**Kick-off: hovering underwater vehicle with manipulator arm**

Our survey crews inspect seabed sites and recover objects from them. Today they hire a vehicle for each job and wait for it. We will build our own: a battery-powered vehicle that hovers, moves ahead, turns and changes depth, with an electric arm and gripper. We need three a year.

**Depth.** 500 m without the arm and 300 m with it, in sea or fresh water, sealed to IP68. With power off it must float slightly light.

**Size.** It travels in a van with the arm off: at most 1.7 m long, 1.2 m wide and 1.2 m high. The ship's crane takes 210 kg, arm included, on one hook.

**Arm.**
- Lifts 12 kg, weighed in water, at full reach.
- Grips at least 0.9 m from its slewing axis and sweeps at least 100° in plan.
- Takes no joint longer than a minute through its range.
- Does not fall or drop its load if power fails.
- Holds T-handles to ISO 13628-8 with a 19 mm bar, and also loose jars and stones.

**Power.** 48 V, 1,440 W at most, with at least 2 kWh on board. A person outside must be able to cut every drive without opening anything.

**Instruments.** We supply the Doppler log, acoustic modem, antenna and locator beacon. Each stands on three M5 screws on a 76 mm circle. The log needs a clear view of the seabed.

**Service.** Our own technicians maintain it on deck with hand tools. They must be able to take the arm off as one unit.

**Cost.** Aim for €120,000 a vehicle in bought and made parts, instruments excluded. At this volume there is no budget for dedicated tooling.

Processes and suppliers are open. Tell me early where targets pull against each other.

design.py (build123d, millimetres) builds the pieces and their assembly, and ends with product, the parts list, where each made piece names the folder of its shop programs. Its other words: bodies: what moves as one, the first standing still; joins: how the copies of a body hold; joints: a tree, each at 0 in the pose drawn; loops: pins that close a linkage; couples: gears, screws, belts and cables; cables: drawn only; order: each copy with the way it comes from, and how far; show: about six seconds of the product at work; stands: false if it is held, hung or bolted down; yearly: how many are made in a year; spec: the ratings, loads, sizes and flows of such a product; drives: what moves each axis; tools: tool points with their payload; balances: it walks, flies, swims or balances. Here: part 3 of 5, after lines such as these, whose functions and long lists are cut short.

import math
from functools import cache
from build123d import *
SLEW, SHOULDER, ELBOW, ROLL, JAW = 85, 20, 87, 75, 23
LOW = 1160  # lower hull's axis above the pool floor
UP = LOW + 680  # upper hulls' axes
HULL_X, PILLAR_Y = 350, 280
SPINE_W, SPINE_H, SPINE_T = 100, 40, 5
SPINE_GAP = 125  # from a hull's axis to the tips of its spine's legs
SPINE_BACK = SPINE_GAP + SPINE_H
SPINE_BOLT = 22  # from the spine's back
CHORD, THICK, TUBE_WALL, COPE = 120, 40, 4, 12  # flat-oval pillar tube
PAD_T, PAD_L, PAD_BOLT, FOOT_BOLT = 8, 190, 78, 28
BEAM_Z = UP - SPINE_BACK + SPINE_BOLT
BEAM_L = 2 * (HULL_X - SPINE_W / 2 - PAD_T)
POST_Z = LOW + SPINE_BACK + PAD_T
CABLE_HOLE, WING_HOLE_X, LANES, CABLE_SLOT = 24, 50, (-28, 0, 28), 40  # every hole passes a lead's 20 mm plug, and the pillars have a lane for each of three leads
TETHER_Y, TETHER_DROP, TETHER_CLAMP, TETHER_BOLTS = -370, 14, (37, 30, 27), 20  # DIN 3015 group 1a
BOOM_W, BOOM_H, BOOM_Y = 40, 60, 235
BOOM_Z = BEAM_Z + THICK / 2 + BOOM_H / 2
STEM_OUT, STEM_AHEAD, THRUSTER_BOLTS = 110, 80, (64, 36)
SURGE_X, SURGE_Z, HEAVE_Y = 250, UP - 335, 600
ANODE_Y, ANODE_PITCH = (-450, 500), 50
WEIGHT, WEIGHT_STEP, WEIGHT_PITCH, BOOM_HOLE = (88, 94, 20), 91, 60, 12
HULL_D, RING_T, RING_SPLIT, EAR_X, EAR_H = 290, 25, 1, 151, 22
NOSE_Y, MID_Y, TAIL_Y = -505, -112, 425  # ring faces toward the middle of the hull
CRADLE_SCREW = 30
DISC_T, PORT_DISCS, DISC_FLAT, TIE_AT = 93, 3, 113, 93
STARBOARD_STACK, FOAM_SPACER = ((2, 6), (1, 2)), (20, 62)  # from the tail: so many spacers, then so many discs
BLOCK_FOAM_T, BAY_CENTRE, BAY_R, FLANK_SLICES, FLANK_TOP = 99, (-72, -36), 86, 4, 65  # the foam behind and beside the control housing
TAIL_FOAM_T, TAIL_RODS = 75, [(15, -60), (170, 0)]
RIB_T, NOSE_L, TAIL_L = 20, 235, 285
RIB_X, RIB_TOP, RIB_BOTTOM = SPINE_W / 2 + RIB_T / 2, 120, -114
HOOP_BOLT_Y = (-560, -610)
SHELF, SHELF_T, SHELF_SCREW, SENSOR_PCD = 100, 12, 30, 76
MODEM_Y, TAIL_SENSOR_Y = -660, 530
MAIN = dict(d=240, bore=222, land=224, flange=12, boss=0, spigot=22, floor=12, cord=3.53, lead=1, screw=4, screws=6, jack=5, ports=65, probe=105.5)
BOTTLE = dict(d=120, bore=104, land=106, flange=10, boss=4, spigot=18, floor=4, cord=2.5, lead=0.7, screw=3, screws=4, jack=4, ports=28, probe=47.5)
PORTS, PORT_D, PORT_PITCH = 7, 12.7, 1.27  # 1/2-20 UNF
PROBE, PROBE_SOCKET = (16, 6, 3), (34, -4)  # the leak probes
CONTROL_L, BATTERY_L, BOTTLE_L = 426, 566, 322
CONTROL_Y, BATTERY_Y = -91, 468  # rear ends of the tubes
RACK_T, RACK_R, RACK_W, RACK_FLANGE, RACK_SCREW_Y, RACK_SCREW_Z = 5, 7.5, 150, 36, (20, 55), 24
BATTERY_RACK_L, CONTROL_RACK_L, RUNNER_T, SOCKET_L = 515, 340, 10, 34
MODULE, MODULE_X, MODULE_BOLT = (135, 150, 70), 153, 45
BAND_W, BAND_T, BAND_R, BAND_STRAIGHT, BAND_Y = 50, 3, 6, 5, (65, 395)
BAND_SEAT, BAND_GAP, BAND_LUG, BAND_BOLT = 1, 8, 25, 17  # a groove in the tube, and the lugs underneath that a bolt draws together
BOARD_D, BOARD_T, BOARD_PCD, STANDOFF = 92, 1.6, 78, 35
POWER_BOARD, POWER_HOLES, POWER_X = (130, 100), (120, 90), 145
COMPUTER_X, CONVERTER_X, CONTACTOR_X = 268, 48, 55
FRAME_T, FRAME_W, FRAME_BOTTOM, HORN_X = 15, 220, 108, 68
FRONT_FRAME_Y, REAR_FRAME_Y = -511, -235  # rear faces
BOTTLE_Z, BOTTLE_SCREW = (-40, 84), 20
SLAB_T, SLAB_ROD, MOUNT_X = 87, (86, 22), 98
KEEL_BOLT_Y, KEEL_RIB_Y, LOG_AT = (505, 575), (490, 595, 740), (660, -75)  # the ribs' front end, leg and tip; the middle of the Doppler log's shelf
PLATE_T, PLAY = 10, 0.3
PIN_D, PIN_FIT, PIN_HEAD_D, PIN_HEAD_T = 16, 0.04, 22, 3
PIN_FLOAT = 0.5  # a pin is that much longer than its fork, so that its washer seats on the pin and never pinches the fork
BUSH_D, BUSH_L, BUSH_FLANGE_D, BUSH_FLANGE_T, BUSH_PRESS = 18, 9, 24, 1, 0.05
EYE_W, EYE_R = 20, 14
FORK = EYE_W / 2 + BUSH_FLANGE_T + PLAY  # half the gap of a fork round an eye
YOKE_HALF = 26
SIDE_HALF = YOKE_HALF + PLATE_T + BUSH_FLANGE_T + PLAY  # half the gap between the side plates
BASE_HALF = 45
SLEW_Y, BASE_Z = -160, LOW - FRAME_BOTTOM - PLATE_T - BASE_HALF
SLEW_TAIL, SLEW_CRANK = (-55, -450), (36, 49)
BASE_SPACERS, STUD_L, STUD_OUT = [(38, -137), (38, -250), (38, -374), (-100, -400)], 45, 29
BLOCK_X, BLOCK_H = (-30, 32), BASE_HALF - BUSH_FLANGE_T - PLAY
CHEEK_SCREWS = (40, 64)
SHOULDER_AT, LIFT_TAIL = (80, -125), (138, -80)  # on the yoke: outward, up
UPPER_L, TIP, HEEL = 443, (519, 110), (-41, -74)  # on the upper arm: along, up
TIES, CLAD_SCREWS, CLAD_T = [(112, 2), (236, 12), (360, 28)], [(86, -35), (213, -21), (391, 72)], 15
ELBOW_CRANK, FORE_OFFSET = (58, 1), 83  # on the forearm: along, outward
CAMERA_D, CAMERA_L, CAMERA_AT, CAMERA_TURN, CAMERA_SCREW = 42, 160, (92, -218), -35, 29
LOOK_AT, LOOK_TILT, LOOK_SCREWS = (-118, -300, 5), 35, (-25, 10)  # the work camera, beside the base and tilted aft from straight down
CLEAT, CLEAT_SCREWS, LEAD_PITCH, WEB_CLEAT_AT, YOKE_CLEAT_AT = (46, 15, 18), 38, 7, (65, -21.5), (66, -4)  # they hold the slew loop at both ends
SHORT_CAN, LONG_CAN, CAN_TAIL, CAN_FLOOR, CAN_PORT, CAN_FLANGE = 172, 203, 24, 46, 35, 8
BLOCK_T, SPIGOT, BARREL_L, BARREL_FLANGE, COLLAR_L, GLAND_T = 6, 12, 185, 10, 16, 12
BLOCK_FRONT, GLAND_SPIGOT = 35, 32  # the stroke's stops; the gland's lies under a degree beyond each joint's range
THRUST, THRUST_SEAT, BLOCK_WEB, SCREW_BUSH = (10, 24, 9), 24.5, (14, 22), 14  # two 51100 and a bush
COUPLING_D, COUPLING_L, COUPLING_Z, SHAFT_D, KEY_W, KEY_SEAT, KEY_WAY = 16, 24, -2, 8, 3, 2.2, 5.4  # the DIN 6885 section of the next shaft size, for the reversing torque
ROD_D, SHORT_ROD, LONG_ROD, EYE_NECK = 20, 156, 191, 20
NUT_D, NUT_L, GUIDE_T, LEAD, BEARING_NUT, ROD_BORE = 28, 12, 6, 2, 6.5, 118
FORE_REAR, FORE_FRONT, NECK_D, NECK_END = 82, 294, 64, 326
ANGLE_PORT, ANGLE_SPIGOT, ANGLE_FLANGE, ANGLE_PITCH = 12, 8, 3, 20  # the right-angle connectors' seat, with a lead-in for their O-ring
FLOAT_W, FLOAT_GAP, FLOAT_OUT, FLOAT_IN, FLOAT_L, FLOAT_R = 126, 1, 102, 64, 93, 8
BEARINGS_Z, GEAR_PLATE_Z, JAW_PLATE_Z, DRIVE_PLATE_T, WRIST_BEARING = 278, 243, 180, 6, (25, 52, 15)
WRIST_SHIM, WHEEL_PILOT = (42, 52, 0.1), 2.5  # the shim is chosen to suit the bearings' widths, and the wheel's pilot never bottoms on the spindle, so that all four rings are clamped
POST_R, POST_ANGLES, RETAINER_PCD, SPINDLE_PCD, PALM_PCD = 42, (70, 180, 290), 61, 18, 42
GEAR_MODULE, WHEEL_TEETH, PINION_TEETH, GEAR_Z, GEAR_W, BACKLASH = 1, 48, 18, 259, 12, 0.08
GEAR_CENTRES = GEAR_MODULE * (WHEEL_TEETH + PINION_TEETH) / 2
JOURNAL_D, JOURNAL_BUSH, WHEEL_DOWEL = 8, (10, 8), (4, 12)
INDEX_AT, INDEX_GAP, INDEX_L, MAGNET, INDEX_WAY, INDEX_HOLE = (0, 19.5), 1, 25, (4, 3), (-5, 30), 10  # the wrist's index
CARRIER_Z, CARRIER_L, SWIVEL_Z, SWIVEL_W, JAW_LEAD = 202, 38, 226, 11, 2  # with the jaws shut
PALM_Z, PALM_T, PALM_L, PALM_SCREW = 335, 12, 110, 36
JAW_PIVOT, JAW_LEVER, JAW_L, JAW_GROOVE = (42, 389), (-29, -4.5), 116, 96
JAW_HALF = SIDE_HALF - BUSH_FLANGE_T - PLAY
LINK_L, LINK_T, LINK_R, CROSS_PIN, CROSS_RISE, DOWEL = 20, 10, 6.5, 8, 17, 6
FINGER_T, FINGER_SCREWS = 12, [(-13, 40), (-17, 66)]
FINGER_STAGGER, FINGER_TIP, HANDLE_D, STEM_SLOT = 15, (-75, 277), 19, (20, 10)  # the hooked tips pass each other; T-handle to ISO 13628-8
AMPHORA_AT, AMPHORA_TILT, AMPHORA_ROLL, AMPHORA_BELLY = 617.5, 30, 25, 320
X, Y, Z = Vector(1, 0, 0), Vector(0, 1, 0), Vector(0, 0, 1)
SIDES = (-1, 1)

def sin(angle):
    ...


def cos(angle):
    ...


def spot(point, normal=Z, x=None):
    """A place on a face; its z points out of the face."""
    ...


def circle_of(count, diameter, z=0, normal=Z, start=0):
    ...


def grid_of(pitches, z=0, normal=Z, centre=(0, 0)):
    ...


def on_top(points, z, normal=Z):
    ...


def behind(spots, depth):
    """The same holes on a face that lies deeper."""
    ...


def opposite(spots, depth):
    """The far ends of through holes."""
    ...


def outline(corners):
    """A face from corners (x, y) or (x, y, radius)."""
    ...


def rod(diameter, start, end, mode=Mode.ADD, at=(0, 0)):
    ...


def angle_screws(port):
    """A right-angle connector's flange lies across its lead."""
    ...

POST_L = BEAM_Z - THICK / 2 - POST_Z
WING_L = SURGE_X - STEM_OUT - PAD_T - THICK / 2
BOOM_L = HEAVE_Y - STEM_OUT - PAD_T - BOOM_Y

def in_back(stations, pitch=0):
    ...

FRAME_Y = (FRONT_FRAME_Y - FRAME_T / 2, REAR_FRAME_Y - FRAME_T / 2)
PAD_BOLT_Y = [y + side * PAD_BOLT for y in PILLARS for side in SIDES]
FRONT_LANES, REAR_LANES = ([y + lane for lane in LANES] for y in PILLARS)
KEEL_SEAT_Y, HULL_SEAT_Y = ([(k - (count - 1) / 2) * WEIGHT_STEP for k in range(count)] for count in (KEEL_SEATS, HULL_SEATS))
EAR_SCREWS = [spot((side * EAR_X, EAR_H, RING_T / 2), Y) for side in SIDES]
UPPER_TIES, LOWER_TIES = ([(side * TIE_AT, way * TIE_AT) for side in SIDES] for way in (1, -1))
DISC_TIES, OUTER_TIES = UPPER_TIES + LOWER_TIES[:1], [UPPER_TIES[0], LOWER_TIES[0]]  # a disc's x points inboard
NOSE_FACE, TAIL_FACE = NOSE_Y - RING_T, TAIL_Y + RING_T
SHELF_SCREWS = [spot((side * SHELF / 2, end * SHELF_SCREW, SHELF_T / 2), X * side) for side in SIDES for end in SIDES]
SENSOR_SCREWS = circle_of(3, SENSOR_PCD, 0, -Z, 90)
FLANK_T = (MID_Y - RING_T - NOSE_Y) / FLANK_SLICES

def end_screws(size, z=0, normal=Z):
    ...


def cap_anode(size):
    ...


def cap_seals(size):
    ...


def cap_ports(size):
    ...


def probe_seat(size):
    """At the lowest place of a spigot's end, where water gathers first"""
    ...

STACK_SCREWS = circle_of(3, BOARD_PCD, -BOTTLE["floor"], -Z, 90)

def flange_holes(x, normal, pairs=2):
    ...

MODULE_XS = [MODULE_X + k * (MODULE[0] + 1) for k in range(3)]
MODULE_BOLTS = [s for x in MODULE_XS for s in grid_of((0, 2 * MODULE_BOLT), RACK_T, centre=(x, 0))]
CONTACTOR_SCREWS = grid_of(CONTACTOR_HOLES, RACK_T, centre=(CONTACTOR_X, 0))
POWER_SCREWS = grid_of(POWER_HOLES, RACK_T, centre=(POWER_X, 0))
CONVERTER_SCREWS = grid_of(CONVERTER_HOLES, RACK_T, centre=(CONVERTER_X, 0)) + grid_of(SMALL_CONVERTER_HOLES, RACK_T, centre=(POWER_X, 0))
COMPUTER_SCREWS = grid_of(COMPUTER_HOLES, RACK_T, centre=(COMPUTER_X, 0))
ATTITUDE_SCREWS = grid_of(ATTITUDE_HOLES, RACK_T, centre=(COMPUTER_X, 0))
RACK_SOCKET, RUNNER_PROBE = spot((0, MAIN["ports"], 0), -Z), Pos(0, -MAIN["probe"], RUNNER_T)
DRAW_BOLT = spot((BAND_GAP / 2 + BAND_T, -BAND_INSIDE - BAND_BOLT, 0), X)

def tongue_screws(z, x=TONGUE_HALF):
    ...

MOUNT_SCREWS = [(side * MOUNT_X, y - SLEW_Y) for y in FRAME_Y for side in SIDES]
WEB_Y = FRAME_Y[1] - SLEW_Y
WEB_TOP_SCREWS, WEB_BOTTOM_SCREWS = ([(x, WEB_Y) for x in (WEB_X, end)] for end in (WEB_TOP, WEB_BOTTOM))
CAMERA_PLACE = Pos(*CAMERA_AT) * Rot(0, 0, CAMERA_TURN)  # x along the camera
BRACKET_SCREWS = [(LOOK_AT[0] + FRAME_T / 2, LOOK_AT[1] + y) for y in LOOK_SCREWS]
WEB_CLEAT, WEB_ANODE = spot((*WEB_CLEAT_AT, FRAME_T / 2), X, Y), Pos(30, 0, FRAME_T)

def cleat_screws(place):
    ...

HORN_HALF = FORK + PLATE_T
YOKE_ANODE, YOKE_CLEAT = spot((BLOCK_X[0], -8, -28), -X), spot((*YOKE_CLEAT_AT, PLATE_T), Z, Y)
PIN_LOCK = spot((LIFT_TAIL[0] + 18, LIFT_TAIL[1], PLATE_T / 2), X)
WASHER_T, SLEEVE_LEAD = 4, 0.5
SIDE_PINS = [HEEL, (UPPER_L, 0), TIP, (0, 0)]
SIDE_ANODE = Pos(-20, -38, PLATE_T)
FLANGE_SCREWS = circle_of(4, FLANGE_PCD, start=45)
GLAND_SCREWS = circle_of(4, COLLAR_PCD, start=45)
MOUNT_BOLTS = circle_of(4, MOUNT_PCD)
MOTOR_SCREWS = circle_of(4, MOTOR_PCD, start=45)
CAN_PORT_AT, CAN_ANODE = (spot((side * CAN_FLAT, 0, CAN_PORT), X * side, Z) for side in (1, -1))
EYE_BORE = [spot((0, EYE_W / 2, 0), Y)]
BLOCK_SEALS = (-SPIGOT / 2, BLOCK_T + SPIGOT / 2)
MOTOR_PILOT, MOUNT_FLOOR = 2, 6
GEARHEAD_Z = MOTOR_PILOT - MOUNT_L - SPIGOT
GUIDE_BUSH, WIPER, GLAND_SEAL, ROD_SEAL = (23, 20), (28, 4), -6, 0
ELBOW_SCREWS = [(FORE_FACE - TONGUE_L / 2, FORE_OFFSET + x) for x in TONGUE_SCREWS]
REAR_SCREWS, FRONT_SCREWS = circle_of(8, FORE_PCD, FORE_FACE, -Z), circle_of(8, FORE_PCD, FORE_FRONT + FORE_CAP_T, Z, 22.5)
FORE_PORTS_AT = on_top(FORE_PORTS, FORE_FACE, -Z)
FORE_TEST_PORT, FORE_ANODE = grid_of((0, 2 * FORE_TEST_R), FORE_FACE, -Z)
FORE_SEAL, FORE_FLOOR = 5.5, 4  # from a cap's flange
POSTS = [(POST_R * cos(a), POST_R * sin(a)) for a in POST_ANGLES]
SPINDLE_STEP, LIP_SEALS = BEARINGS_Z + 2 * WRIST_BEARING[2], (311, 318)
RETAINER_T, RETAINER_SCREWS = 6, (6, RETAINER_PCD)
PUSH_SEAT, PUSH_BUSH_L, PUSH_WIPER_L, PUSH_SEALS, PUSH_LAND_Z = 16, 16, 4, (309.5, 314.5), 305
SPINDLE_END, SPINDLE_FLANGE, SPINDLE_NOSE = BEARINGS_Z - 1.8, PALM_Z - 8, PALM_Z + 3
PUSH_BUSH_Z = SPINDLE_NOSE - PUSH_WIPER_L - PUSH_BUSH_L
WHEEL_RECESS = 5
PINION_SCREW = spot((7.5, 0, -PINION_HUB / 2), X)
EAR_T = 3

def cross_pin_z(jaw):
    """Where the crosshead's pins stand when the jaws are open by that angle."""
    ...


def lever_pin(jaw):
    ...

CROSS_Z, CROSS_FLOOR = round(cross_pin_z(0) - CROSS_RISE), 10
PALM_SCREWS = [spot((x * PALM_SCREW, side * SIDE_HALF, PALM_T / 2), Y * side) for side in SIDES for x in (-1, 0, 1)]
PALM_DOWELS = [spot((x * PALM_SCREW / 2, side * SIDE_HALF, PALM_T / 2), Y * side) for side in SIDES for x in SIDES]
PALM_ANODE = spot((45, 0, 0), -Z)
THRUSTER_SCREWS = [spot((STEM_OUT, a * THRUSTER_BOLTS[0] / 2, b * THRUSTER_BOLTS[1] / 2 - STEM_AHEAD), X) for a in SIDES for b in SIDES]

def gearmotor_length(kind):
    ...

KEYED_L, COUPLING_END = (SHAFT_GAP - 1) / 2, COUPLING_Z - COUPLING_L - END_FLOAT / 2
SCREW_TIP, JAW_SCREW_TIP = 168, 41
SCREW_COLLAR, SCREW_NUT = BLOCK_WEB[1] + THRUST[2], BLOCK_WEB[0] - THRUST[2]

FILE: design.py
@cache
def make_lead_nut(screw, nose):
    with BuildPart() as part:
        rod(NUT_D, -NUT_L, 0)
        rod(16, 0, nose)
        rod(screw + 0.06, -NUT_L, nose, Mode.SUBTRACT)
    return part.part


@cache
def make_jaw_screw():
    with BuildPart() as part:
        rod(10, -11.9, JAW_SCREW_TIP)
    return part.part


TIE_W, TIE_T = 7.6, 1.5


@cache
def make_cable_tie():
    """Round a pair of the forearm's floats."""
    with BuildPart() as part:
        with BuildSketch(), Locations(((FLOAT_OUT - FLOAT_IN) / 2, 0)):
            RectangleRounded(FLOAT_OUT + FLOAT_IN + 2 * TIE_T, FLOAT_W + 2 * TIE_T, FLOAT_R + TIE_T)
            RectangleRounded(FLOAT_OUT + FLOAT_IN, FLOAT_W, FLOAT_R, mode=Mode.SUBTRACT)
        extrude(amount=TIE_W)
    return part.part


@cache
def make_amphora():
    """Along z from its mouth, with two handles."""
    outer = [(30, 0), (29, 40), (28, 110), (38, 170), (70, 235), (96, AMPHORA_BELLY), (82, 385), (48, 445), (14, 500)]
    with BuildPart() as part:
        with BuildSketch(Plane.XZ):
            with BuildLine():
                Spline(outer)
                Polyline(outer[-1], (0, 503), (0, 470), (18, 470))
                Spline([(18, 470)] + [(r - 8, z) for r, z in reversed(outer[:-1])])
                Line((outer[0][0] - 8, 0), outer[0])
            make_face()
        revolve(axis=Axis.Z)
        with BuildSketch(Plane.XZ):
            for side in SIDES:
                add(outline([(side * c[0], *c[1:]) for c in [(26, 38), (68, 42, 30), (70, 228), (56, 212), (54, 57, 16), (26, 54)]]))
        extrude(amount=9, both=True)
    return part.part


# ================================================================ putting it together
places, bodies, joins, order = {}, {"vehicle": []}, [], []


class Kit:
    """What is built aside as one group. Places and ways are given in the kit's own frame."""

    def __init__(self, name, frame=Location(), body="vehicle"):
        self.name, self.frame, self.body, self.steps = name, frame, body, []

    def at(self, frame, body=None):
        """The same kit, seen from another frame or body."""
        view = Kit(self.name, frame, body or self.body)
        view.steps = self.steps
        return view

    def copy(self, piece, place, body=None):
        places.setdefault(piece, []).append(self.frame * place)
        name = f"{piece}-{len(places[piece])}"
        bodies.setdefault(body or self.body, []).append(name)
        return name

    def step(self, names, way, travel=120, then=None, **how):
        if then is not None:
            how["path"] = [heading(self.frame, Vector(way) * travel), heading(self.frame, then)]
        elif way is not None:
            how |= {"from": heading(self.frame, way), "travel": travel}
        self.steps.append({"put": names, **how})

    def put(self, piece, place, way=None, body=None, **how):
        name = self.copy(piece, place, body)
        self.step([name], way, **how)
        return name

    def fit(self, piece, spots, body=None, **how):
        """Screws, nuts, bushes and plugs: each comes in along its own axis."""
        names, lots = [self.copy(piece, s, body) for s in spots], {}
        how.setdefault("travel", int(piece.rpartition("x")[2]) + 5 if "screw M" in piece else 20)
        for name, s in zip(names, spots):
            lots.setdefault(tuple(heading(s, Z)), []).append(name)
        for way, lot in lots.items():
            self.step(lot, way, **how)
        return names

    def take(self, kit, way=None, travel=300, **how):
        order.append({"group": kit.name, "steps": kit.steps})
        self.step(["@" + kit.name], way, travel, **how)


def heading(frame, way):
    return [round(v, 5) + 0.0 for v in (frame * Pos(Vector(way))).position - frame.position]


def point(frame, *local):
    return [round(v, 3) for v in (frame * Pos(*local)).position]


def within(frame, spots):
    return [frame * s for s in spots]


def join(kind, piece, *others):
    joins.extend([other, piece, kind] for other in others)


def athwart(x, y, z, facing=-1):
    """A plate that stands across the vehicle, its thickness toward the nose (-1) or the tail."""
    return spot((x, y, z), Y * facing, X * -facing)


def fore_and_aft(x, y, z):
    return spot((x, y, z), X, Y)


def bush_pair(kit, host, spots):
    join("press", host, *kit.fit("Flanged bush", spots))


def retain(kit, heads, length):
    """Headed pins are held by a washer and a screw at their other ends."""
    far = opposite(heads, length + PIN_FLOAT)
    kit.fit("Pin washer", far)
    kit.fit("Sunk screw M6x16", behind(far, -WASHER_T))


def pin_through(kit, piece, place, length):
    kit.fit(piece, [place], travel=length + 10)
    retain(kit, [place], length)


def angle_connector(kit, port):
    kit.fit("Angle connector", [port])
    kit.fit("Cap screw M3x8", behind(angle_screws(port), -ANGLE_FLANGE))


vehicle = Kit("vehicle")

# ---------------------------------------------------------------- pillars, spines, thrusters
lower_spine = spot((0, 0, LOW + SPINE_BACK), -Z, Y)
keel = vehicle.put("Lower spine", lower_spine)


def weight_seats(spine, frame, stations):
    """Two clinch nuts inside the channel make each seat; gives the seats on its back."""
    join("press", spine, *vehicle.fit("Clinch nut", within(frame, opposite(in_back(stations, WEIGHT_PITCH), SPINE_T))))
    return within(frame, in_back(stations))


seats = {"keel": weight_seats(keel, lower_spine, KEEL_SEAT_Y)}
thruster_places, lugs = {}, []
for end, name in ((-1, "front"), (1, "rear")):
    y, pillar = end * PILLAR_Y, Kit(f"{name} pillar")
    beam = pillar.put("Beam", spot((-BEAM_L / 2, y, BEAM_Z), X, Y))
    post = pillar.put("Post", spot((0, y, POST_Z), Z, Y), -Z)
    join("weld", post, beam, pillar.put("Foot pad", spot((0, y, POST_Z - PAD_T), Z, Y), -Z))  # TIG fillets all round
    join("weld", beam, *[pillar.put("Beam pad", spot((side * BEAM_L / 2, y, BEAM_Z), X * side, Y), X * side) for side in SIDES])
    boom = pillar.put("Boom", spot((0, end * BOOM_Y, BOOM_Z), Y * end, X), Z)
    lugs.append(fore_and_aft(-PAD_T / 2, y, BOOM_Z + BOOM_H / 2))
    join("weld", boom, beam, pillar.put("Boom pad", spot((0, end * (BOOM_Y + BOOM_L), BOOM_Z), Y * end, Z), Y * end), pillar.put("Lifting lug", lugs[-1], Z))
    thruster_places[f"{name} heave"] = spot((0, end * HEAVE_Y, BOOM_Z + STEM_AHEAD), Z, Y * -end)
    wings = {}
    for side, flank in ((-1, "starboard"), (1, "port")) if end > 0 else ():
        tip = side * (THICK / 2 + WING_L)
        wing = pillar.put("Wing", spot((tip, y, SURGE_Z), X * -side, Y), X * side)
        join("weld", wing, post, pillar.put("Wing pad", spot((tip, y, SURGE_Z), X * side, Y), X * side))
        wings[side] = wing
        thruster_places[f"{flank} surge"] = spot((side * SURGE_X, y + STEM_AHEAD, SURGE_Z), Y, X * -side)
    vehicle.take(pillar, Z)  # welded and anodised; only now does it get its rubber and plastic
    join("press", boom, *vehicle.fit("Boom plug", [spot((0, end * BOOM_Y, BOOM_Z), Y * -end, Z)]))
    for side, wing in wings.items():
        join("press", wing, *vehicle.fit("Small grommet", [Pos(side * WING_HOLE_X, y, SURGE_Z + THICK / 2)]))
    bolts = on_top([(side * FOOT_BOLT, y + way * PAD_BOLT) for side in SIDES for way in SIDES], POST_Z)
    vehicle.fit("Cap screw M8x25", bolts)
    vehicle.fit("Lock nut M8", opposite(bolts, PAD_T + SPINE_T))
join("press", beam, *vehicle.fit("Small grommet", [spot((0, y, BEAM_Z - THICK / 2), -Z) for y in REAR_LANES], travel=POST_L + 60))  # pushed up the rear post on a rod
join("press", keel, *vehicle.fit("Grommet", [spot((0, y, LOW + SPINE_BACK - SPINE_T), -Z) for y in REAR_LANES]))
tether_clamp = fore_and_aft(-BOOM_W / 2, TETHER_Y, BOOM_Z - TETHER_DROP) * Rot(0, 180, 0)
bolts = within(tether_clamp, grid_of((TETHER_BOLTS, 0), TETHER_CLAMP[2]))
vehicle.put("Tether clamp", tether_clamp, -X)
vehicle.fit("Cap screw M6x80", bolts)
vehicle.fit("Lock nut M6", opposite(bolts, TETHER_CLAMP[2] + BOOM_W))

for y in ANODE_Y:
    anode = spot((0, y, LOW + SPINE_BACK), Z, Y)
    bolts = within(anode, grid_of((ANODE_PITCH, 0), 12))
    vehicle.put("Anode", anode, Z)
    vehicle.fit("Cap screw M6x25", bolts)
    vehicle.fit("Lock nut M6", opposite(bolts, 12 + SPINE_T))

thrusters = {}
for name, place in thruster_places.items():
    thrusters[name] = [vehicle.copy("Thruster", place), vehicle.copy("Propeller", place, f"{name} propeller"), vehicle.copy("Spinner", place, f"{name} propeller")]
    vehicle.step(thrusters[name], heading(place, -X))
    vehicle.fit("Cap screw M6x16", within(place, behind(THRUSTER_SCREWS, -PAD_T)))

for side in SIDES:
    place = spot((side * HULL_X, 0, UP - SPINE_BACK), Z, Y)
    spine = vehicle.put("Upper spine", place, X * side)
    seats["starboard" if side < 0 else "port"] = weight_seats(spine, place, HULL_SEAT_Y)
    join("press", spine, *vehicle.fit("Grommet", [spot((side * (BEAM_L / 2 + PAD_T + SPINE_T), y, BEAM_Z), X * side) for y in FRONT_LANES[:1] + REAR_LANES * (side > 0)]))
    bolts = [spot((side * BEAM_L / 2, y, BEAM_Z), X * -side) for y in PAD_BOLT_Y]
    vehicle.fit("Cap screw M8x25", bolts)
    vehicle.fit("Lock nut M8", opposite(bolts, PAD_T + SPINE_T))


# ---------------------------------------------------------------- pressure housings
def capped(name, size, piece, frame, fittings=()):
    """A cap with its O-rings and what stands in its ports."""
    kit = Kit(name, frame)
    kit.put(piece, Location())
    for z in cap_seals(size):
        kit.put("Main O-ring" if size is MAIN else "Bottle O-ring", Pos(0, 0, z), -Z)
    if fittings:
        kit.fit("Button anode", [cap_anode(size)])
    for fitting, port in zip(fittings, cap_ports(size)):
        kit.fit(fitting, [port])
    return kit


def leak_probe(kit, seat):
    """Gives the probe's place in the vehicle."""
    kit.fit("Leak probe", [seat])
    kit.fit("Cap screw M3x8", behind([seat], -PROBE[2]))
    return kit.frame * seat


def closed(name, size, tube, length, near, far):
    """The tube, and its two caps screwed on."""
    kit = Kit(name, near.frame)
    piece = kit.put(tube, Location())
    for cap in (near, far):
        kit.at(cap.frame).take(cap, Z, length)
        kit.at(cap.frame).fit("Cap screw M4x20" if size is MAIN else "Cap screw M3x18", end_screws(size, size["flange"]))
    return kit, piece


def far_end(frame, length):
    return frame * Pos(0, 0, -length) * Rot(0, 180, 0)


def runner(length):
    return Pos(0, 0, -MAIN["floor"] - length - RUNNER_T)


def racked(cap, piece, length):
    """A rack on a cap's inner face, with a leak probe at each end; gives the kit as seen from the rack's deck, and the probes."""
    deck, near = cap.at(cap.frame * spot((0, -RACK_T / 2, -MAIN["floor"]), Y, -Z)), leak_probe(cap, probe_seat(MAIN))
    deck.put(piece, Location(), X)
    deck.fit("Cap screw M5x16", opposite(flange_holes(0, -X), RACK_T), travel=25, then=Z * 150)
    cap.put("Rack disc", runner(length), -Z)
    deck.fit("Cap screw M5x25", flange_holes(length + RUNNER_T, X, 1))
    deck.fit("Lock nut M5", opposite(flange_holes(length, X, 1), RACK_T))
    return deck, (near, leak_probe(cap, runner(length) * RUNNER_PROBE))


PLUG, BATTERY_PLUG, PAYLOAD_PLUG, BLANK = "Connector", "Battery connector", "Payload connector", "Blanking plug"
control_rear = athwart(HULL_X, CONTROL_Y, UP, 1)
control_front = far_end(control_rear, CONTROL_L)
cap = capped("control rack", MAIN, "Main port cap", control_rear, [PLUG, PLUG, PLUG, BATTERY_PLUG, PAYLOAD_PLUG, PLUG, PLUG])
control_deck, control_probes = racked(cap, "Control rack", CONTROL_RACK_L)
cap.fit("Rack socket", [runner(CONTROL_RACK_L) * RACK_SOCKET])
for piece, x in (("Converter", CONVERTER_X), ("Computer converter", POWER_X), ("Attitude unit", COMPUTER_X)):
    control_deck.put(piece, spot((x, 0, 0), -Z), -Z)
control_deck.fit("Cap screw M3x10", CONVERTER_SCREWS)
control_deck.fit("Sunk screw M3x10", ATTITUDE_SCREWS)
control_deck.fit("Short standoff", POWER_SCREWS)
power_board = Pos(POWER_X, 0, RACK_T + 10)
control_deck.put("Power board", power_board, Z)
control_deck.fit("Cap screw M3x8", behind(POWER_SCREWS, -10 - BOARD_T))
control_deck.put("Computer", Pos(COMPUTER_X, 0, RACK_T), Z)
control_deck.fit("Cap screw M3x10", opposite(COMPUTER_SCREWS, RACK_T))
front = capped("control front cap", MAIN, "Main port cap", control_front, [BLANK, "Depth sensor", BLANK, PLUG, PLUG, BLANK, "Relief valve"])
control, control_tube = closed("control housing", MAIN, "Control tube", CONTROL_L, cap, front)

battery_rear = athwart(0, BATTERY_Y, LOW, 1)
cap = capped("battery rack", MAIN, "Main port cap", battery_rear, [PLUG, "Relief valve", "Magnetic switch", BLANK, BLANK, BLANK, BATTERY_PLUG])
battery_deck, battery_probes = racked(cap, "Battery rack", BATTERY_RACK_L)
battery_deck.put("Contactor", Pos(CONTACTOR_X, 0, RACK_T), Z)
battery_deck.fit("Cap screw M4x12", opposite(CONTACTOR_SCREWS, RACK_T))
for x in MODULE_XS:
    battery_deck.put("Battery module", Pos(x, 0, RACK_T), Z)
    battery_deck.put("Battery module", spot((x, 0, 0), -Z), -Z)
battery_deck.fit("Module stud", behind(MODULE_BOLTS, -MODULE[2] - 10), travel=165)
battery_deck.fit("Lock nut M6", behind(MODULE_BOLTS, -MODULE[2]) + opposite(MODULE_BOLTS, RACK_T + MODULE[2]))
front = capped("battery front cap", MAIN, "Main blind cap", far_end(battery_rear, BATTERY_L))
battery, battery_tube = closed("battery housing", MAIN, "Battery tube", BATTERY_L, cap, front)

BOTTLE_END = BOTTLE["flange"] + BOTTLE["boss"]
BOTTLE_Y = REAR_FRAME_Y - FRAME_T - BOTTLE_END - BOTTLE_L
arm_bottle, computer_bottle = (athwart(0, BOTTLE_Y, LOW + z) for z in BOTTLE_Z)
cap, screws, board_places = capped("arm boards", BOTTLE, "Bottle port cap", arm_bottle, [PAYLOAD_PLUG] + [PLUG] * (PORTS - 1)), STACK_SCREWS, []
arm_probe = leak_probe(cap, probe_seat(BOTTLE))
for piece in ["Master board"] + ["Motor board"] * 5:
    cap.fit("Standoff", screws)
    screws = behind(screws, -STANDOFF - BOARD_T)
    board_places.append(spot((0, 0, screws[0].position.Z + BOARD_T), -Z, -X))
    cap.put(piece, board_places[-1], -Z)
cap.fit("Cap screw M3x8", screws)
bottles = [closed("arm bottle", BOTTLE, "Bottle tube", BOTTLE_L, cap, capped("arm bottle cap", BOTTLE, "Bottle blind cap", far_end(arm_bottle, BOTTLE_L)))[0]]
cap, screws = capped("payload computer", BOTTLE, "Bottle port cap", computer_bottle, [BLANK, BLANK, PLUG, PLUG, PAYLOAD_PLUG, PAYLOAD_PLUG, BLANK]), STACK_SCREWS
computer_probe = leak_probe(cap, probe_seat(BOTTLE))
for piece, place in zip(("Payload board", "Payload computer"), board_places):
    cap.fit("Standoff", screws)
    screws = behind(screws, -STANDOFF - BOARD_T)
    cap.put(piece, place, -Z)
cap.fit("Cap screw M3x8", screws)
bottles.append(closed("computer bottle", BOTTLE, "Bottle tube", BOTTLE_L, cap, capped("computer bottle cap", BOTTLE, "Bottle blind cap", far_end(computer_bottle, BOTTLE_L)))[0])

# ---------------------------------------------------------------- upper hulls
sensor_places = {}
TIE_RODS = {"Long tie rod": 1010, "Bay tie rod": 530, "Flank tie rod": 450, "Payload tie rod": 420, "Short tie rod": 335, "Tail tie rod": 245}


def shelf_with(kit, instrument, place, way):
    """A sensor on its shelf, screwed between two ribs."""
    shelf = Kit(instrument.lower(), place)
    shelf.put("Sensor shelf", Location())
    shelf.put(instrument, Pos(0, 0, SHELF_T), Z)
    shelf.fit("Cap screw M5x20", SENSOR_SCREWS)
    kit.take(shelf, way)
    kit.fit("Cap screw M5x30", within(place, behind(SHELF_SCREWS, -RIB_T)))
    sensor_places[instrument] = place * Pos(0, 0, SHELF_T)


def tie_rods(spots, piece, grip, washer=("Broad washer M8", 2)):
    """Threaded rods through a stack, with a washer and a nut at each end."""
    length = TIE_RODS[piece]
    vehicle.fit(piece, behind(spots, (grip - length) / 2), travel=length)
    for ends in (spots, opposite(spots, grip)):
        vehicle.fit(washer[0], ends)
        vehicle.fit("Lock nut M8", behind(ends, -washer[1]))


for side in SIDES:
    x = side * HULL_X
    rings = [athwart(x, NOSE_FACE, UP, 1), athwart(x, TAIL_FACE, UP)] + [athwart(x, MID_Y, UP)] * (side > 0)
    for ring in rings:
        vehicle.put("Cradle", ring, Z)
        vehicle.fit("Cap screw M6x25", within(ring, [spot((a * CRADLE_SCREW, -SPINE_BACK, RING_T / 2), -Y) for a in SIDES]))
    if side > 0:
        vehicle.take(control, Z)
        vehicle.put("Foam plug", rings[1], Z)
    for k, ring in enumerate(rings):
        strap = vehicle.put("Strap", ring, Z)
        vehicle.fit("Cap screw M6x40", within(ring, EAR_SCREWS))
        if side > 0 and k != 1:
            join("clamp", control_tube, strap)
    for a in SIDES:
        vehicle.put("Nose hoop", fore_and_aft(x + a * RIB_X - RIB_T / 2, NOSE_FACE, UP), X * a)
        bolts = [spot((x + a * (SPINE_W / 2 + RIB_T), y, BEAM_Z), X * a) for y in HOOP_BOLT_Y]
        vehicle.fit("Cap screw M6x35", bolts)
        vehicle.fit("Lock nut M6", opposite(bolts, RIB_T + SPINE_T))
        vehicle.put("Tail rib", fore_and_aft(x + a * RIB_X - RIB_T / 2, TAIL_FACE, UP), Y)
    vehicle.fit("Sunk screw M6x40", within(rings[0], grid_of((2 * RIB_X, 0), RING_T, centre=(0, RIB_TOP))))
    vehicle.fit("Sunk screw M6x40", within(rings[1], on_top([(a * RIB_X, z) for a in SIDES for z in (RIB_TOP, RIB_BOTTOM)], RING_T)))
    shelf_with(vehicle, "Antenna" if side < 0 else "Beacon", Pos(x, TAIL_SENSOR_Y, UP - SHELF_T / 2), Z)

y, tail_ring = TAIL_Y, athwart(-HULL_X, TAIL_FACE, UP)
for spacers, discs in STARBOARD_STACK:
    for _ in range(spacers):
        for hole in DISC_TIES:
            vehicle.put("Foam spacer", athwart(-HULL_X, y, UP) * Pos(*hole), Z if hole[1] > 0 else -X)
        y -= FOAM_SPACER[1]
    for _ in range(discs):
        vehicle.put("Trim disc" if y - DISC_T == NOSE_Y else "Foam disc", athwart(-HULL_X, y, UP), Z)
        y -= DISC_T
tie_rods(within(tail_ring, on_top(DISC_TIES, 0, -Z)), "Long tie rod", TAIL_FACE - NOSE_FACE)

y, tail_ring = TAIL_Y, athwart(HULL_X, TAIL_FACE, UP, 1)
for piece, thickness, way in [("Foam disc", DISC_T, Z)] * PORT_DISCS + [("Bay disc", BLOCK_FOAM_T, X), ("Bay crescent", BLOCK_FOAM_T, X)]:
    y -= thickness
    vehicle.put(piece, athwart(HULL_X, y, UP, 1), way)
tie_rods(within(tail_ring, on_top(UPPER_TIES[1:], 0)), "Short tie rod", RING_T + PORT_DISCS * DISC_T)
tie_rods(within(tail_ring, on_top(OUTER_TIES, 0)), "Bay tie rod", TAIL_FACE - y)
for k in range(FLANK_SLICES):
    vehicle.put("Flank foam", athwart(HULL_X, NOSE_Y + k * FLANK_T, UP, 1), X)
tie_rods(within(athwart(HULL_X, NOSE_FACE, UP, 1), on_top(LOWER_TIES[:1], 0, -Z)), "Flank tie rod", MID_Y - NOSE_FACE, ("Washer M8", 1.6))
tail_foam = fore_and_aft(HULL_X + RIB_X + RIB_T / 2, TAIL_FACE, UP)
vehicle.put("Tail core", fore_and_aft(HULL_X - BLOCK_FOAM_T / 2, TAIL_FACE, UP), Y, travel=300)
vehicle.put("Tail foam", tail_foam, X)
tie_rods(within(tail_foam, on_top(TAIL_RODS, TAIL_FOAM_T)), "Tail tie rod", TAIL_FOAM_T + 2 * RIB_X + RIB_T)
shelf_with(vehicle, "Modem", Pos(-HULL_X, MODEM_Y, UP - SPINE_GAP), Z)

# ---------------------------------------------------------------- lower hull
for piece, y in zip(("Front frame", "Rear frame"), FRAME_Y):
    vehicle.put(piece, athwart(0, y + FRAME_T / 2, LOW), -Z)
    bolts = within(athwart(0, y, LOW), tongue_screws(0, HORN_X))
    vehicle.fit("Cap screw M6x35", bolts)
    vehicle.fit("Lock nut M6", opposite(bolts, HORN_X - SPINE_W / 2 + SPINE_T), then=(0, -100, -100))
for bottle, z in zip(bottles, BOTTLE_Z):
    vehicle.take(bottle, -Y, 400)
    vehicle.fit("Cap screw M6x25", [spot((a * BOTTLE_SCREW, REAR_FRAME_Y, LOW + z), Y) for a in SIDES])
vehicle.put("Payload end foam", athwart(0, REAR_FRAME_Y, LOW, 1), Y, travel=10, then=-Z * 300)
SLAB_Y = [REAR_FRAME_Y - FRAME_T - k * SLAB_T for k in range(3)]  # rear faces
for side in SIDES:
    for y in SLAB_Y:
        vehicle.put("Payload foam", athwart(0, y, LOW) if side > 0 else athwart(0, y - SLAB_T, LOW, 1), X * side)
tie_rods([spot((a * SLAB_ROD[0], FRONT_FRAME_Y - FRAME_T, LOW + SLAB_ROD[1]), -Y) for a in SIDES], "Payload tie rod", 3 * SLAB_T + BLOCK_FOAM_T + 2 * FRAME_T)

for y in BAND_Y:
    vehicle.put("Battery saddle", athwart(0, y + RIB_T / 2, LOW), -Z)
vehicle.take(battery, -Z)
for y in BAND_Y:
    band = athwart(0, y, LOW)
    join("clamp", battery_tube, *[vehicle.put("Battery band", athwart(0, y, LOW, -side), X * side) for side in SIDES])
    vehicle.fit("Cap screw M6x25", within(band, tongue_screws(0, SPINE_W / 2 + BAND_T) + [DRAW_BOLT]))
    vehicle.fit("Lock nut M6", within(band, opposite([DRAW_BOLT], BAND_GAP + 2 * BAND_T)))
for side in SIDES:
    vehicle.put("Keel rib", fore_and_aft(side * RIB_X - RIB_T / 2, 0, LOW), X * side)
    bolts = [spot((side * (SPINE_W / 2 + RIB_T), y, LOW + SPINE_BACK - SPINE_BOLT), X * side) for y in KEEL_BOLT_Y]
    vehicle.fit("Cap screw M6x35", bolts)
    vehicle.fit("Lock nut M6", opposite(bolts, RIB_T + SPINE_T))
shelf_with(vehicle, "Doppler log", Pos(0, LOG_AT[0], LOW + LOG_AT[1] - SHELF_T / 2), Y)

# ---------------------------------------------------------------- the arm's frames
base = Pos(0, SLEW_Y, BASE_Z)
slew = base * Rot(0, 0, 90 + SLEW)  # x out along the arm, z up
yoke = slew * Rot(90, 0, 0)  # x out, y up, z across
upper = yoke * Pos(*SHOULDER_AT) * Rot(0, 0, -SHOULDER)
fore = upper * Pos(UPPER_L, 0) * Rot(0, 0, -ELBOW)
wrist = fore * spot((0, FORE_OFFSET, 0), X, Y)  # z along the forearm, x to its outer side
hand = wrist * Rot(0, 0, ROLL)
actuators = {}


def actuator(name, tail, eye, pin, long_can, long_rod, port_side):
    """A linear actuator between two pin centres, with its connector toward port_side."""
    tail, eye, pin = Vector(tail), Vector(eye), Vector(pin)
    across = pin.cross(eye - tail)
    frame = spot(tail, eye - tail, across if across.dot(Vector(port_side)) > 0 else -across)
    length, can_l, rod_l = (eye - tail).length, LONG_CAN if long_can else SHORT_CAN, LONG_ROD if long_rod else SHORT_ROD
    barrel, piston, screw = f"{name} barrel", f"{name} rod", f"{name} screw"
    block, rod_z = frame * Pos(0, 0, can_l), length - EYE_NECK - rod_l - can_l
    motor = Kit(f"{name} motor", block, barrel)
    kind = "Shoulder" if long_can else "Actuator"
    drive = [motor.copy(f"{kind} gearmotor", Pos(0, 0, GEARHEAD_Z)), motor.copy(f"{kind} gearmotor shaft", Pos(0, 0, GEARHEAD_Z), screw)]
    motor.step(drive, None)
    motor.put("Motor mount", Pos(0, 0, -SPIGOT), Z)
    motor.fit("Cap screw M3x10", behind(MOTOR_SCREWS, -GEARHEAD_Z - MOUNT_FLOOR))
    kit = Kit(f"{name} actuator", block, barrel)
    join("press", kit.put("Bearing block", Location()), kit.put("Screw bush", Pos(0, 0, BLOCK_WEB[0]), Z))
    for z, way in zip(BLOCK_WEB, (-Z, Z)):
        seat = spot((0, 0, z), way)
        kit.step([kit.copy("Thrust bearing outer", seat), kit.copy("Thrust bearing inner", seat * Pos(0, 0, THRUST[2] / 2), screw)], way)
    spindle = kit.put("Lead screw", Location(), Z, screw)
    kit.fit("Bearing nut", [spot((0, 0, SCREW_NUT), -Z)], screw)
    kit.put("Coupling", Pos(0, 0, COUPLING_END), -Z, screw)
    kit.put("Key", Pos(KEY_SEAT, 0, COUPLING_END), -Z, screw)
    kit.take(motor, -Z)
    kit.fit("Cap screw M3x40", behind(MOUNT_BOLTS, -BLOCK_T - SPIGOT))
    for z, way in zip(BLOCK_SEALS, (-Z, Z)):
        kit.put("Barrel O-ring", Pos(0, 0, z), way)
    nut = kit.put("Lead nut", Pos(0, 0, rod_z - GUIDE_T), Z, piston)
    kit.put("Guide ring", Pos(0, 0, rod_z - GUIDE_T), Z, piston)
    kit.put("Long rod" if long_rod else "Short rod", Pos(0, 0, rod_z), Z, piston)
    kit.put("Barrel", Pos(0, 0, BLOCK_T), Z)
    shell = Kit(f"{name} can", frame, barrel)
    housing, port = shell.put("Long can" if long_can else "Short can", Location()), CAN_PORT_AT * Rot(0, 0, 180 * (name != "elbow"))
    angle_connector(shell, port)
    shell.fit("Button anode", [CAN_ANODE])
    bush_pair(shell, housing, EYE_BORE + opposite(EYE_BORE, EYE_W))
    kit.take(shell, -Z)  # the connector's tail is plugged to the motor first, and coils up behind it
    kit.fit("Cap screw M4x25", opposite(FLANGE_SCREWS, CAN_FLANGE))
    gland = Kit(f"{name} gland", block * Pos(0, 0, BLOCK_T + BARREL_L), barrel)
    cap = gland.put("Gland", Location())
    gland.put("Rod O-ring", Pos(0, 0, ROD_SEAL), Z)
    join("press", cap, gland.put("Guide bush", Pos(0, 0, -GLAND_SPIGOT), -Z), gland.put("Wiper", Pos(0, 0, GLAND_T - WIPER[1]), Z))
    gland.put("Barrel O-ring", Pos(0, 0, GLAND_SEAL), -Z)
    kit.take(gland, Z)
    kit.at(gland.frame).fit("Cap screw M3x20", behind(GLAND_SCREWS, -GLAND_T))
    kit = kit.at(frame)
    head = kit.at(frame * Pos(0, 0, length), piston)
    bush_pair(head, head.put("Rod eye", Location(), Z), EYE_BORE + opposite(EYE_BORE, EYE_W))
    actuators[name] = dict(frame=frame, port=frame * port, length=length, drive=drive, unit=[spindle, nut], motor_end=can_l + GEARHEAD_Z - gearmotor_length(kind))
    return kit


def slip_on(kit, piece, centre, side, way, inner=FORK):
    """A sleeve, pushed onto its pin."""
    kit.put(piece, spot((*centre, side * inner), Z * side), way)


def camera_at(kit, place, way):
    join("clamp", kit.put("Camera", place, way), kit.put("Camera saddle", place, way))
    kit.fit("Cap screw M6x60", within(place, [spot((side * CAMERA_SCREW, -CAMERA_D / 2 - 7, 0), -Y) for side in SIDES]))


def cleat_at(kit, place):
    kit.fit("Lead cleat", [place])
    kit.fit("Cap screw M4x25", behind(cleat_screws(place), -CLEAT[2]))


# ---------------------------------------------------------------- wrist and jaw drives
STROKE = cross_pin_z(JAW) - cross_pin_z(0)
drives = Kit("wrist drives", wrist, "forearm")
front_cap = drives.put("Forearm front cap", Location())
join("press", front_cap, *[drives.put("Lip seal", Pos(0, 0, z), Z) for z in LIP_SEALS], drives.put("Pinion bush", Pos(GEAR_CENTRES, 0, BEARINGS_Z), -Z))
for z in (BEARINGS_Z + WRIST_BEARING[2], BEARINGS_Z):
    drives.step([drives.copy("Wrist bearing outer", Pos(0, 0, z)), drives.copy("Wrist bearing inner", Pos(0, 0, z), "hand")], -Z)
RETAINER_Z = BEARINGS_Z - WRIST_SHIM[2]
drives.put("Wrist shim", Pos(0, 0, RETAINER_Z), -Z)
drives.put("Bearing retainer", spot((0, 0, RETAINER_Z), -Z, X), -Z)
drives.fit("Sunk screw M4x14", circle_of(*RETAINER_SCREWS, RETAINER_Z - RETAINER_T, -Z, 30))
turning = drives.at(hand, "hand")
rod_gland = Kit("spindle", hand, "hand")
hollow_spindle = rod_gland.put("Spindle", Location())
for z in PUSH_SEALS:
    rod_gland.put("Push rod O-ring", Pos(0, 0, z), Z)
join("press", hollow_spindle, rod_gland.put("Push rod bush", Pos(0, 0, PUSH_BUSH_Z), Z), rod_gland.put("Push rod wiper", Pos(0, 0, PUSH_BUSH_Z + PUSH_BUSH_L), Z))
turning.take(rod_gland, Z)
join("press", hollow_spindle, *turning.fit("Dowel 4x12", circle_of(2, SPINDLE_PCD, SPINDLE_END + WHEEL_DOWEL[1] / 2, -Z)))  # m6 in H7, shut in by the wheel
wheel = turning.put("Wrist wheel", Pos(0, 0, GEAR_Z), -Z)
turning.fit("Cap screw M4x20", circle_of(4, SPINDLE_PCD, GEAR_Z + WHEEL_RECESS, -Z, 45))
join("glue", wheel, turning.put("Index magnet", Pos(*INDEX_AT, GEAR_Z), -Z))

swivel = Kit("swivel", wrist * Pos(0, 0, STROKE), "carrier")
swivel.put("Carrier", Pos(0, 0, CARRIER_Z))
swivel.step([swivel.copy("Swivel bearing outer", Pos(0, 0, SWIVEL_Z)), swivel.copy("Swivel bearing inner", Pos(0, 0, SWIVEL_Z), "push rod")], Z)
swivel.put("Circlip", Pos(0, 0, SWIVEL_Z + SWIVEL_W), Z)
pushing = swivel.at(hand * Pos(0, 0, STROKE), "push rod")
pushing.put("Push rod", Location(), Z)
pushing.fit("Washer M5", [spot((0, 0, SWIVEL_Z), -Z)])
pushing.fit("Button screw M5x12", [spot((0, 0, SWIVEL_Z - 1), -Z)])
swivel.put("Carrier ear", Pos(0, 0, CARRIER_Z - EAR_T), -Z)
jaw_nut = swivel.put("Jaw nut", Pos(0, 0, CARRIER_Z - EAR_T), -Z)

roll_drive = Kit("wrist motor", wrist, "forearm")
motor = Pos(GEAR_CENTRES, 0, GEAR_PLATE_Z)
pinion_place = Pos(GEAR_CENTRES, 0, GEAR_Z) * Rot(0, 0, 180 + 180 / PINION_TEETH - ROLL * WHEEL_TEETH / PINION_TEETH)
gear_plate = roll_drive.put("Gear plate", Pos(0, 0, GEAR_PLATE_Z))
wrist_motor = [roll_drive.copy("Wrist gearmotor", motor), roll_drive.copy("Wrist gearmotor shaft", pinion_place * Pos(0, 0, GEAR_PLATE_Z - GEAR_Z), "pinion")]
roll_drive.step(wrist_motor, -Z)
roll_drive.fit("Sunk screw M3x10", within(motor, behind(MOTOR_SCREWS, -DRIVE_PLATE_T)))
pinion = roll_drive.put("Wrist pinion", pinion_place, Z, "pinion")
join("glue", pinion, wrist_motor[1])  # retaining compound
roll_drive.fit("Set screw M4x4", [pinion_place * PINION_SCREW], "pinion")
join("glue", gear_plate, *roll_drive.fit("Index switch", [spot((*INDEX_AT, GEAR_Z - INDEX_GAP - INDEX_L), -Z)], travel=30))  # thread locker keeps its gap
for x, y in POSTS:
    drives.put("Short post", Pos(x, y, GEAR_PLATE_Z + DRIVE_PLATE_T), -Z)
drives.take(roll_drive, -Z)
drives.take(swivel, -Z)
for x, y in POSTS:
    drives.put("Guide post", Pos(x, y, JAW_PLATE_Z + DRIVE_PLATE_T), -Z)
grip_drive = Kit("jaw motor", wrist * Pos(0, 0, JAW_PLATE_Z), "forearm")
join("press", grip_drive.put("Jaw plate", Location()), *grip_drive.fit("Wire grommet", on_top([INDEX_WAY], DRIVE_PLATE_T)))
jaw_motor = [grip_drive.copy("Jaw gearmotor", Location()), grip_drive.copy("Jaw screw", Location(), "jaw screw")]
grip_drive.step(jaw_motor, -Z)
grip_drive.fit("Sunk screw M3x10", behind(MOTOR_SCREWS, -DRIVE_PLATE_T))
drives.take(grip_drive, -Z)
drives.fit("Cap screw M5x110", on_top(POSTS, JAW_PLATE_Z, -Z))
drives.put("Forearm O-ring", Pos(0, 0, FORE_FRONT - FORE_SEAL), -Z)

forearm = Kit("forearm", wrist, "forearm")
forearm.put("Forearm tube", Location())
forearm.take(drives, Z)
forearm.fit("Cap screw M4x16", FRONT_SCREWS)
rear = Kit("forearm cap", wrist, "forearm")
rear.put("Forearm rear cap", Location())
rear.put("Forearm O-ring", Pos(0, 0, FORE_REAR + FORE_SEAL), Z)
for port in FORE_PORTS_AT:
    angle_connector(rear, port)
forearm.take(rear, -Z)  # the motors' leads are plugged with the cap held off, and coil up round the jaw's motor
forearm.fit("Cap screw M4x16", REAR_SCREWS)
for z in (sum((FORE_REAR, FORE_FRONT)) / 2 - FLOAT_L, sum((FORE_REAR, FORE_FRONT)) / 2):
    blocks = forearm.put("Outer float", Pos(0, 0, z), X), forearm.put("Inner float", Pos(0, 0, z) * Rot(0, 0, 180), -X)
    tie = forearm.put("Cable tie", Pos(0, 0, z + (FLOAT_L - TIE_W) / 2), in_place="tied")
    join("tie", tie, *blocks)
for side, flank in ((-1, "Starboard"), (1, "Port")):
    cheeks = forearm.at(fore)
    cheek = cheeks.put(f"{flank} elbow cheek", Pos(0, 0, FORK if side > 0 else -HORN_HALF), -X)
    cheeks.fit("Sunk screw M6x20", on_top(ELBOW_SCREWS, side * HORN_HALF, Z * side))
    bush_pair(cheeks, cheek, on_top([(0, 0)], side * HORN_HALF, Z * side))
forearm.fit(BLANK, [FORE_TEST_PORT])  # once the seals have held a vacuum through this port
forearm.fit("Button anode", [FORE_ANODE])

# ---------------------------------------------------------------- gripper
gripper = forearm.at(hand, "hand")
palm = Kit("palm", hand * Pos(0, 0, PALM_Z), "hand")
join("press", palm.put("Palm", Location()), *palm.fit("Dowel 4x12", behind(PALM_DOWELS, WHEEL_DOWEL[1] / 2)))
palm.fit("Button anode", [PALM_ANODE])
gripper.take(palm, Z)
gripper.fit("Sunk screw M5x20", circle_of(4, PALM_PCD, PALM_Z + PALM_T, Z, 45))
gripper.put("Crosshead", Pos(0, 0, CROSS_Z + STROKE), Z, "push rod")
crosshead, jaw_frames = bodies["push rod"][-1], {}
for side, name in ((1, "first"), (-1, "second")):
    flank = hand * Rot(0, 0, 90 - 90 * side)  # x toward this jaw
    frame = flank * spot((JAW_PIVOT[0], 0, JAW_PIVOT[1]), -Y, X) * Rot(0, 0, -JAW)
    jaw_frames[name] = flank, frame
    lever, cross = Vector(lever_pin(JAW)[0], 0, lever_pin(JAW)[1]), Vector(CROSS_PIN, 0, cross_pin_z(JAW))
    linking = gripper.at(flank)
    linking.put("Jaw link", spot(cross - Y * LINK_T / 2, Y, lever - cross), Z, f"{name} link")
    join("press", crosshead, linking.put("Dowel 6x70", spot(cross - Y * 35, Y), Y, "push rod"))  # m6 in H7, shut in by the palm's cheeks
    jaw = Kit(f"{name} jaw", frame, f"{name} jaw")
    block = jaw.put("Jaw", Location())
    bush_pair(jaw, block, [spot((0, 0, a * JAW_HALF), Z * a) for a in SIDES])
    jaw.put("Finger spacer", Pos(0, 0, JAW_HALF), Z)
    for a, face, screw in ((-1, JAW_HALF, "Cap screw M6x25"), (1, JAW_HALF + FINGER_STAGGER, "Cap screw M6x40")):
        jaw.put("Finger", Pos(0, 0, face if a > 0 else -face - FINGER_T), Z * a)
        jaw.fit(screw, on_top(FINGER_SCREWS, a * (face + FINGER_T), Z * a))
    linking.take(jaw, X + Z)
    join("press", block, gripper.at(frame, f"{name} jaw").put("Dowel 6x70", Pos(*JAW_LEVER, -35), Z))
for side in SIDES:
    gripper.put("Palm cheek", spot((0, side * SIDE_HALF, PALM_Z), Y * side, X * -side), Y * side)
gripper.fit("Cap screw M5x20", within(Pos(0, 0, PALM_Z), behind(PALM_SCREWS, -PLATE_T)))
for side in SIDES:
    pin_through(gripper, "Arm pin", spot((side * JAW_PIVOT[0], side * (SIDE_HALF + PLATE_T), JAW_PIVOT[1]), Y * side), 2 * (SIDE_HALF + PLATE_T))

# ---------------------------------------------------------------- base, yoke and upper arm
# The pins go in first, and guide what follows; a fork's second plate is pushed onto them before it is screwed down.
arm, web = Kit("arm", base), athwart(0, WEB_Y + FRAME_T / 2, 0)
arm.put("Top plate", Pos(0, 0, BASE_HALF))
for x, y in BASE_SPACERS:
    arm.put("Base spacer", Pos(x, y, -BASE_HALF), -Z)
arm.put("Base web", web, -Z)
arm.fit("Sunk screw M8x25", on_top(BASE_SPACERS + WEB_TOP_SCREWS, BASE_HALF + PLATE_T))
arm.fit("Button anode", [web * WEB_ANODE])
cleat_at(arm, web * WEB_CLEAT)
camera = CAMERA_PLACE * spot((0, 0, BASE_HALF - CAMERA_D / 2), X, Y)
camera_at(arm, camera, -Z)
arm.put("Camera bracket", fore_and_aft(*LOOK_AT[:2], 0), -Z)

arm.fit("Button screw M6x25", on_top(BRACKET_SCREWS, BASE_HALF + PLATE_T))
work_camera = spot(Vector(LOOK_AT) - X * CAMERA_D / 2, (0, sin(LOOK_TILT), -cos(LOOK_TILT)), (0, cos(LOOK_TILT), sin(LOOK_TILT)))
camera_at(arm, work_camera, -X)
base_pins = on_top([(0, 0), SLEW_TAIL], BASE_HALF + PLATE_T)
arm.fit("Base pin", base_pins, travel=120)
slip_on(arm, "Base sleeve", SLEW_TAIL, 1, -Z)

ACROSS = heading(yoke, Z)
turret = Kit("yoke", yoke, "yoke")
bush_pair(turret.at(slew), turret.at(slew).put("Slew block", Location()), [spot((0, 0, a * BLOCK_H), Z * a) for a in SIDES])
turret.at(slew).fit("Button anode", [YOKE_ANODE])
turret.at(slew).take(actuator("slew", point(base, *SLEW_TAIL, 0), point(slew, *SLEW_CRANK, 0), Z, False, False, X), Y)
pin_through(turret.at(slew), "Rod pin", Pos(*SLEW_CRANK, HORN_HALF), 2 * HORN_HALF)


def yoke_side(side, flank, way):
    place = Pos(0, 0, YOKE_HALF if side > 0 else -YOKE_HALF - PLATE_T)
    cheek = turret.put(f"{flank} yoke cheek", place, way)
    turret.fit("Sunk screw M6x20", grid_of(CHEEK_SCREWS, side * (YOKE_HALF + PLATE_T), Z * side))
    bush_pair(turret, cheek, on_top([SHOULDER_AT], side * (YOKE_HALF + PLATE_T), Z * side))
    return place * PIN_LOCK * Pos(0, 0, -PIN_FIT / 2)


lock = yoke_side(-1, "Starboard", X)
turret.put("Yoke pin", Pos(*LIFT_TAIL), Z)
turret.fit("Set screw M5x10", [lock])
slip_on(turret, "Short sleeve", LIFT_TAIL, -1, Z)
turret.take(actuator("shoulder", point(yoke, *LIFT_TAIL), point(upper, *TIP), ACROSS, True, True, heading(upper, Y)), Z)
slip_on(turret, "Short sleeve", LIFT_TAIL, 1, Z)
turret.fit("Set screw M5x10", [yoke_side(1, "Port", Z)])
cleat_at(turret, Pos(0, 0, YOKE_HALF) * YOKE_CLEAT)
arm.take(turret, -Z)
slip_on(arm, "Base sleeve", SLEW_TAIL, -1, -Z)
arm.fit("Base stud", on_top(BASE_SPACERS, -BASE_HALF - STUD_OUT, -Z), travel=STUD_L)
arm.put("Bottom plate", Pos(0, 0, -BASE_HALF - PLATE_T), -Z)
arm.fit("Lock nut M8", on_top(BASE_SPACERS, -BASE_HALF - PLATE_T, -Z), travel=30)
arm.fit("Cap screw M8x25", on_top(WEB_BOTTOM_SCREWS, -BASE_HALF - PLATE_T, -Z))
retain(arm, base_pins, 2 * (BASE_HALF + PLATE_T))

SIDE_SLEEVES = (("Long sleeve", TIP, FORK), ("Long sleeve", HEEL, FORK), ("Short sleeve", (UPPER_L, 0), HORN_HALF + BUSH_FLANGE_T + PLAY))
on_upper, port_side, side_pins = arm.at(upper, "upper arm"), Kit("port side", upper, "upper arm"), on_top(SIDE_PINS, SIDE_HALF + PLATE_T)
port_side.put("Port side plate", Pos(0, 0, SIDE_HALF))
for x, y in TIES:
    port_side.put("Cross tie", Pos(x, y, -SIDE_HALF), -Z)
port_side.fit("Sunk screw M6x20", on_top(TIES, SIDE_HALF + PLATE_T))
port_side.fit("Button anode", [Pos(0, 0, SIDE_HALF) * SIDE_ANODE])
port_side.fit("Arm pin", side_pins, travel=105)
for piece, centre, inner in SIDE_SLEEVES:
    slip_on(port_side, piece, centre, 1, -Z, inner)
on_upper.take(port_side, Z)
lower_arm = Kit("lower arm", fore, "forearm")
lower_arm.take(forearm)
lower_arm.take(actuator("elbow", point(upper, *HEEL), point(fore, *ELBOW_CRANK), ACROSS, False, True, heading(upper, Y)), -Y)
pin_through(lower_arm, "Rod pin", Pos(*ELBOW_CRANK, HORN_HALF), 2 * HORN_HALF)
on_upper.take(lower_arm, -Z)
for piece, centre, inner in SIDE_SLEEVES:
    slip_on(on_upper, piece, centre, -1, -Z, inner)
on_upper.put("Starboard side plate", Pos(0, 0, -SIDE_HALF - PLATE_T), -Z)
on_upper.fit("Sunk screw M6x20", on_top(TIES, -SIDE_HALF - PLATE_T, -Z))
retain(on_upper, side_pins, 2 * (SIDE_HALF + PLATE_T))
for side in SIDES:
    on_upper.put("Cladding", Pos(0, 0, SIDE_HALF + PLATE_T if side > 0 else -SIDE_HALF - PLATE_T - CLAD_T), Z * side)
    screws = on_top(CLAD_SCREWS, side * (SIDE_HALF + PLATE_T + CLAD_T), Z * side)
    on_upper.fit("Broad washer M6", screws)
    on_upper.fit("Button screw M6x25", behind(screws, -1.6))
vehicle.take(arm, -Z)
vehicle.fit("Cap screw M8x25", within(base, on_top(MOUNT_SCREWS, BASE_HALF, -Z)))
for seat in seats["keel"]:  # the finished vehicle is trimmed last
    vehicle.fit("Trim weight", [seat], travel=60)
    vehicle.fit("Cap screw M6x30", within(seat, grid_of((0, WEIGHT_PITCH), WEIGHT[2])))

amphora = hand * Rot(0, 0, -90) * Pos(0, 0, AMPHORA_AT) * Rot(0, SHOULDER + ELBOW - 180 + AMPHORA_TILT, 0) * Rot(0, 0, AMPHORA_ROLL) * Pos(0, 0, -AMPHORA_BELLY)
vehicle.put("Amphora", amphora, heading(hand, Vector(0, -4, -1).normalized()), "amphora", travel=300)
order += vehicle.steps

# ================================================================ cables
# 48 V from the battery modules: main fuse and contactor, battery lead, power board. The computer keeps the sum of the branches
#   under the 30 A of fuse and connectors. The magnetic stop switch feeds the contactor's coil, so that taking its magnet off
#   cuts every drive. The charging lead has a fuse of its own. The battery lead, and the payload's and the arm's, have connectors
#   with two power pins, coded by voltage so that they fit no other kind of port.
# 48 V branches of the power board: four thrusters (6.3 A each behind 10 A fuses; the driver is in the pod, and its RS485 pair
#   runs in the same lead), the payload's converter (13.5 A behind 15 A) and the computer's (1 A behind 3 A). The three kinds of
#   branch have three kinds of socket.
# 24 V from the computer's converter, which limits it to 2.5 A: the computer (0.6 A), which feeds the instruments (0.8 A).
# The computer reads the attitude unit (5 V, USB), depth sensor, Doppler log, antenna and modem, each by its own lead. The front
#   cap's leads meet in one plug at the rack's end. The beacon has a cell of its own.
# Six leak probes (5 V, on pulled-up inputs): one at each end of the battery and of the control housing, read by the computer, one
#   in the computer bottle, read by the payload computer, and one in the arm's bottle, on the master's J8. Four signal cores of the
#   battery lead bring its probes and the modules' RS485 (cell voltages and thermistors) to the computer. Water or a hot module
#   ends the dive: the computer switches the payload off at its converter's enable input, and the heave thrusters bring the vehicle up.
# 24 V from the payload's converter, which limits it to 25 A: the payload lead (23.5 A at most), which also carries Ethernet.
#   The payload board passes it on to the arm, and through fuses to the payload computer (2 A) and the work camera (1 A).
# The payload computer takes the tether and both cameras. One lead goes on to the arm's master board with 24 V, RS232 and
#   video. The master feeds the side camera and, by the bus (24 V behind 8 A, and CAN), five motor boards.
# Each motor board drives one motor and reads its Hall sensors: slew, shoulder, elbow and wrist (4 A, 5 A at most) and jaw (2 A,
#   2.5 A at most). A shunt in each leg of the bridge measures the winding's current, which limits the force and tells the jaws'
#   grip and the outer end of each stroke, where the joint finds its zero. The wrist finds its zero at the index switch, whose
#   core runs in its motor's lead. The arm has no brakes, since its screws lock themselves, and no other encoders.
cables, BEND = [], 3.3  # a bend's radius, in diameters
low, high = Pos(0, 0, LOW), Pos(0, 0, UP)


def via(frame, *rows, body="vehicle"):
    """Stations of a cable, each x, y, z and the way that it heads."""
    return [[body, point(frame, *row[:3]), heading(frame, Vector(row[3]).normalized())] for row in rows]


def back(stations):
    return [[body, at, [-v + 0.0 for v in way]] for body, at, way in reversed(stations)]


def lead(diameter, *stretches, finish="black rubber"):
    cables.append({"d": diameter, "finish": finish, "through": [station for stretch in stretches for station in stretch]})
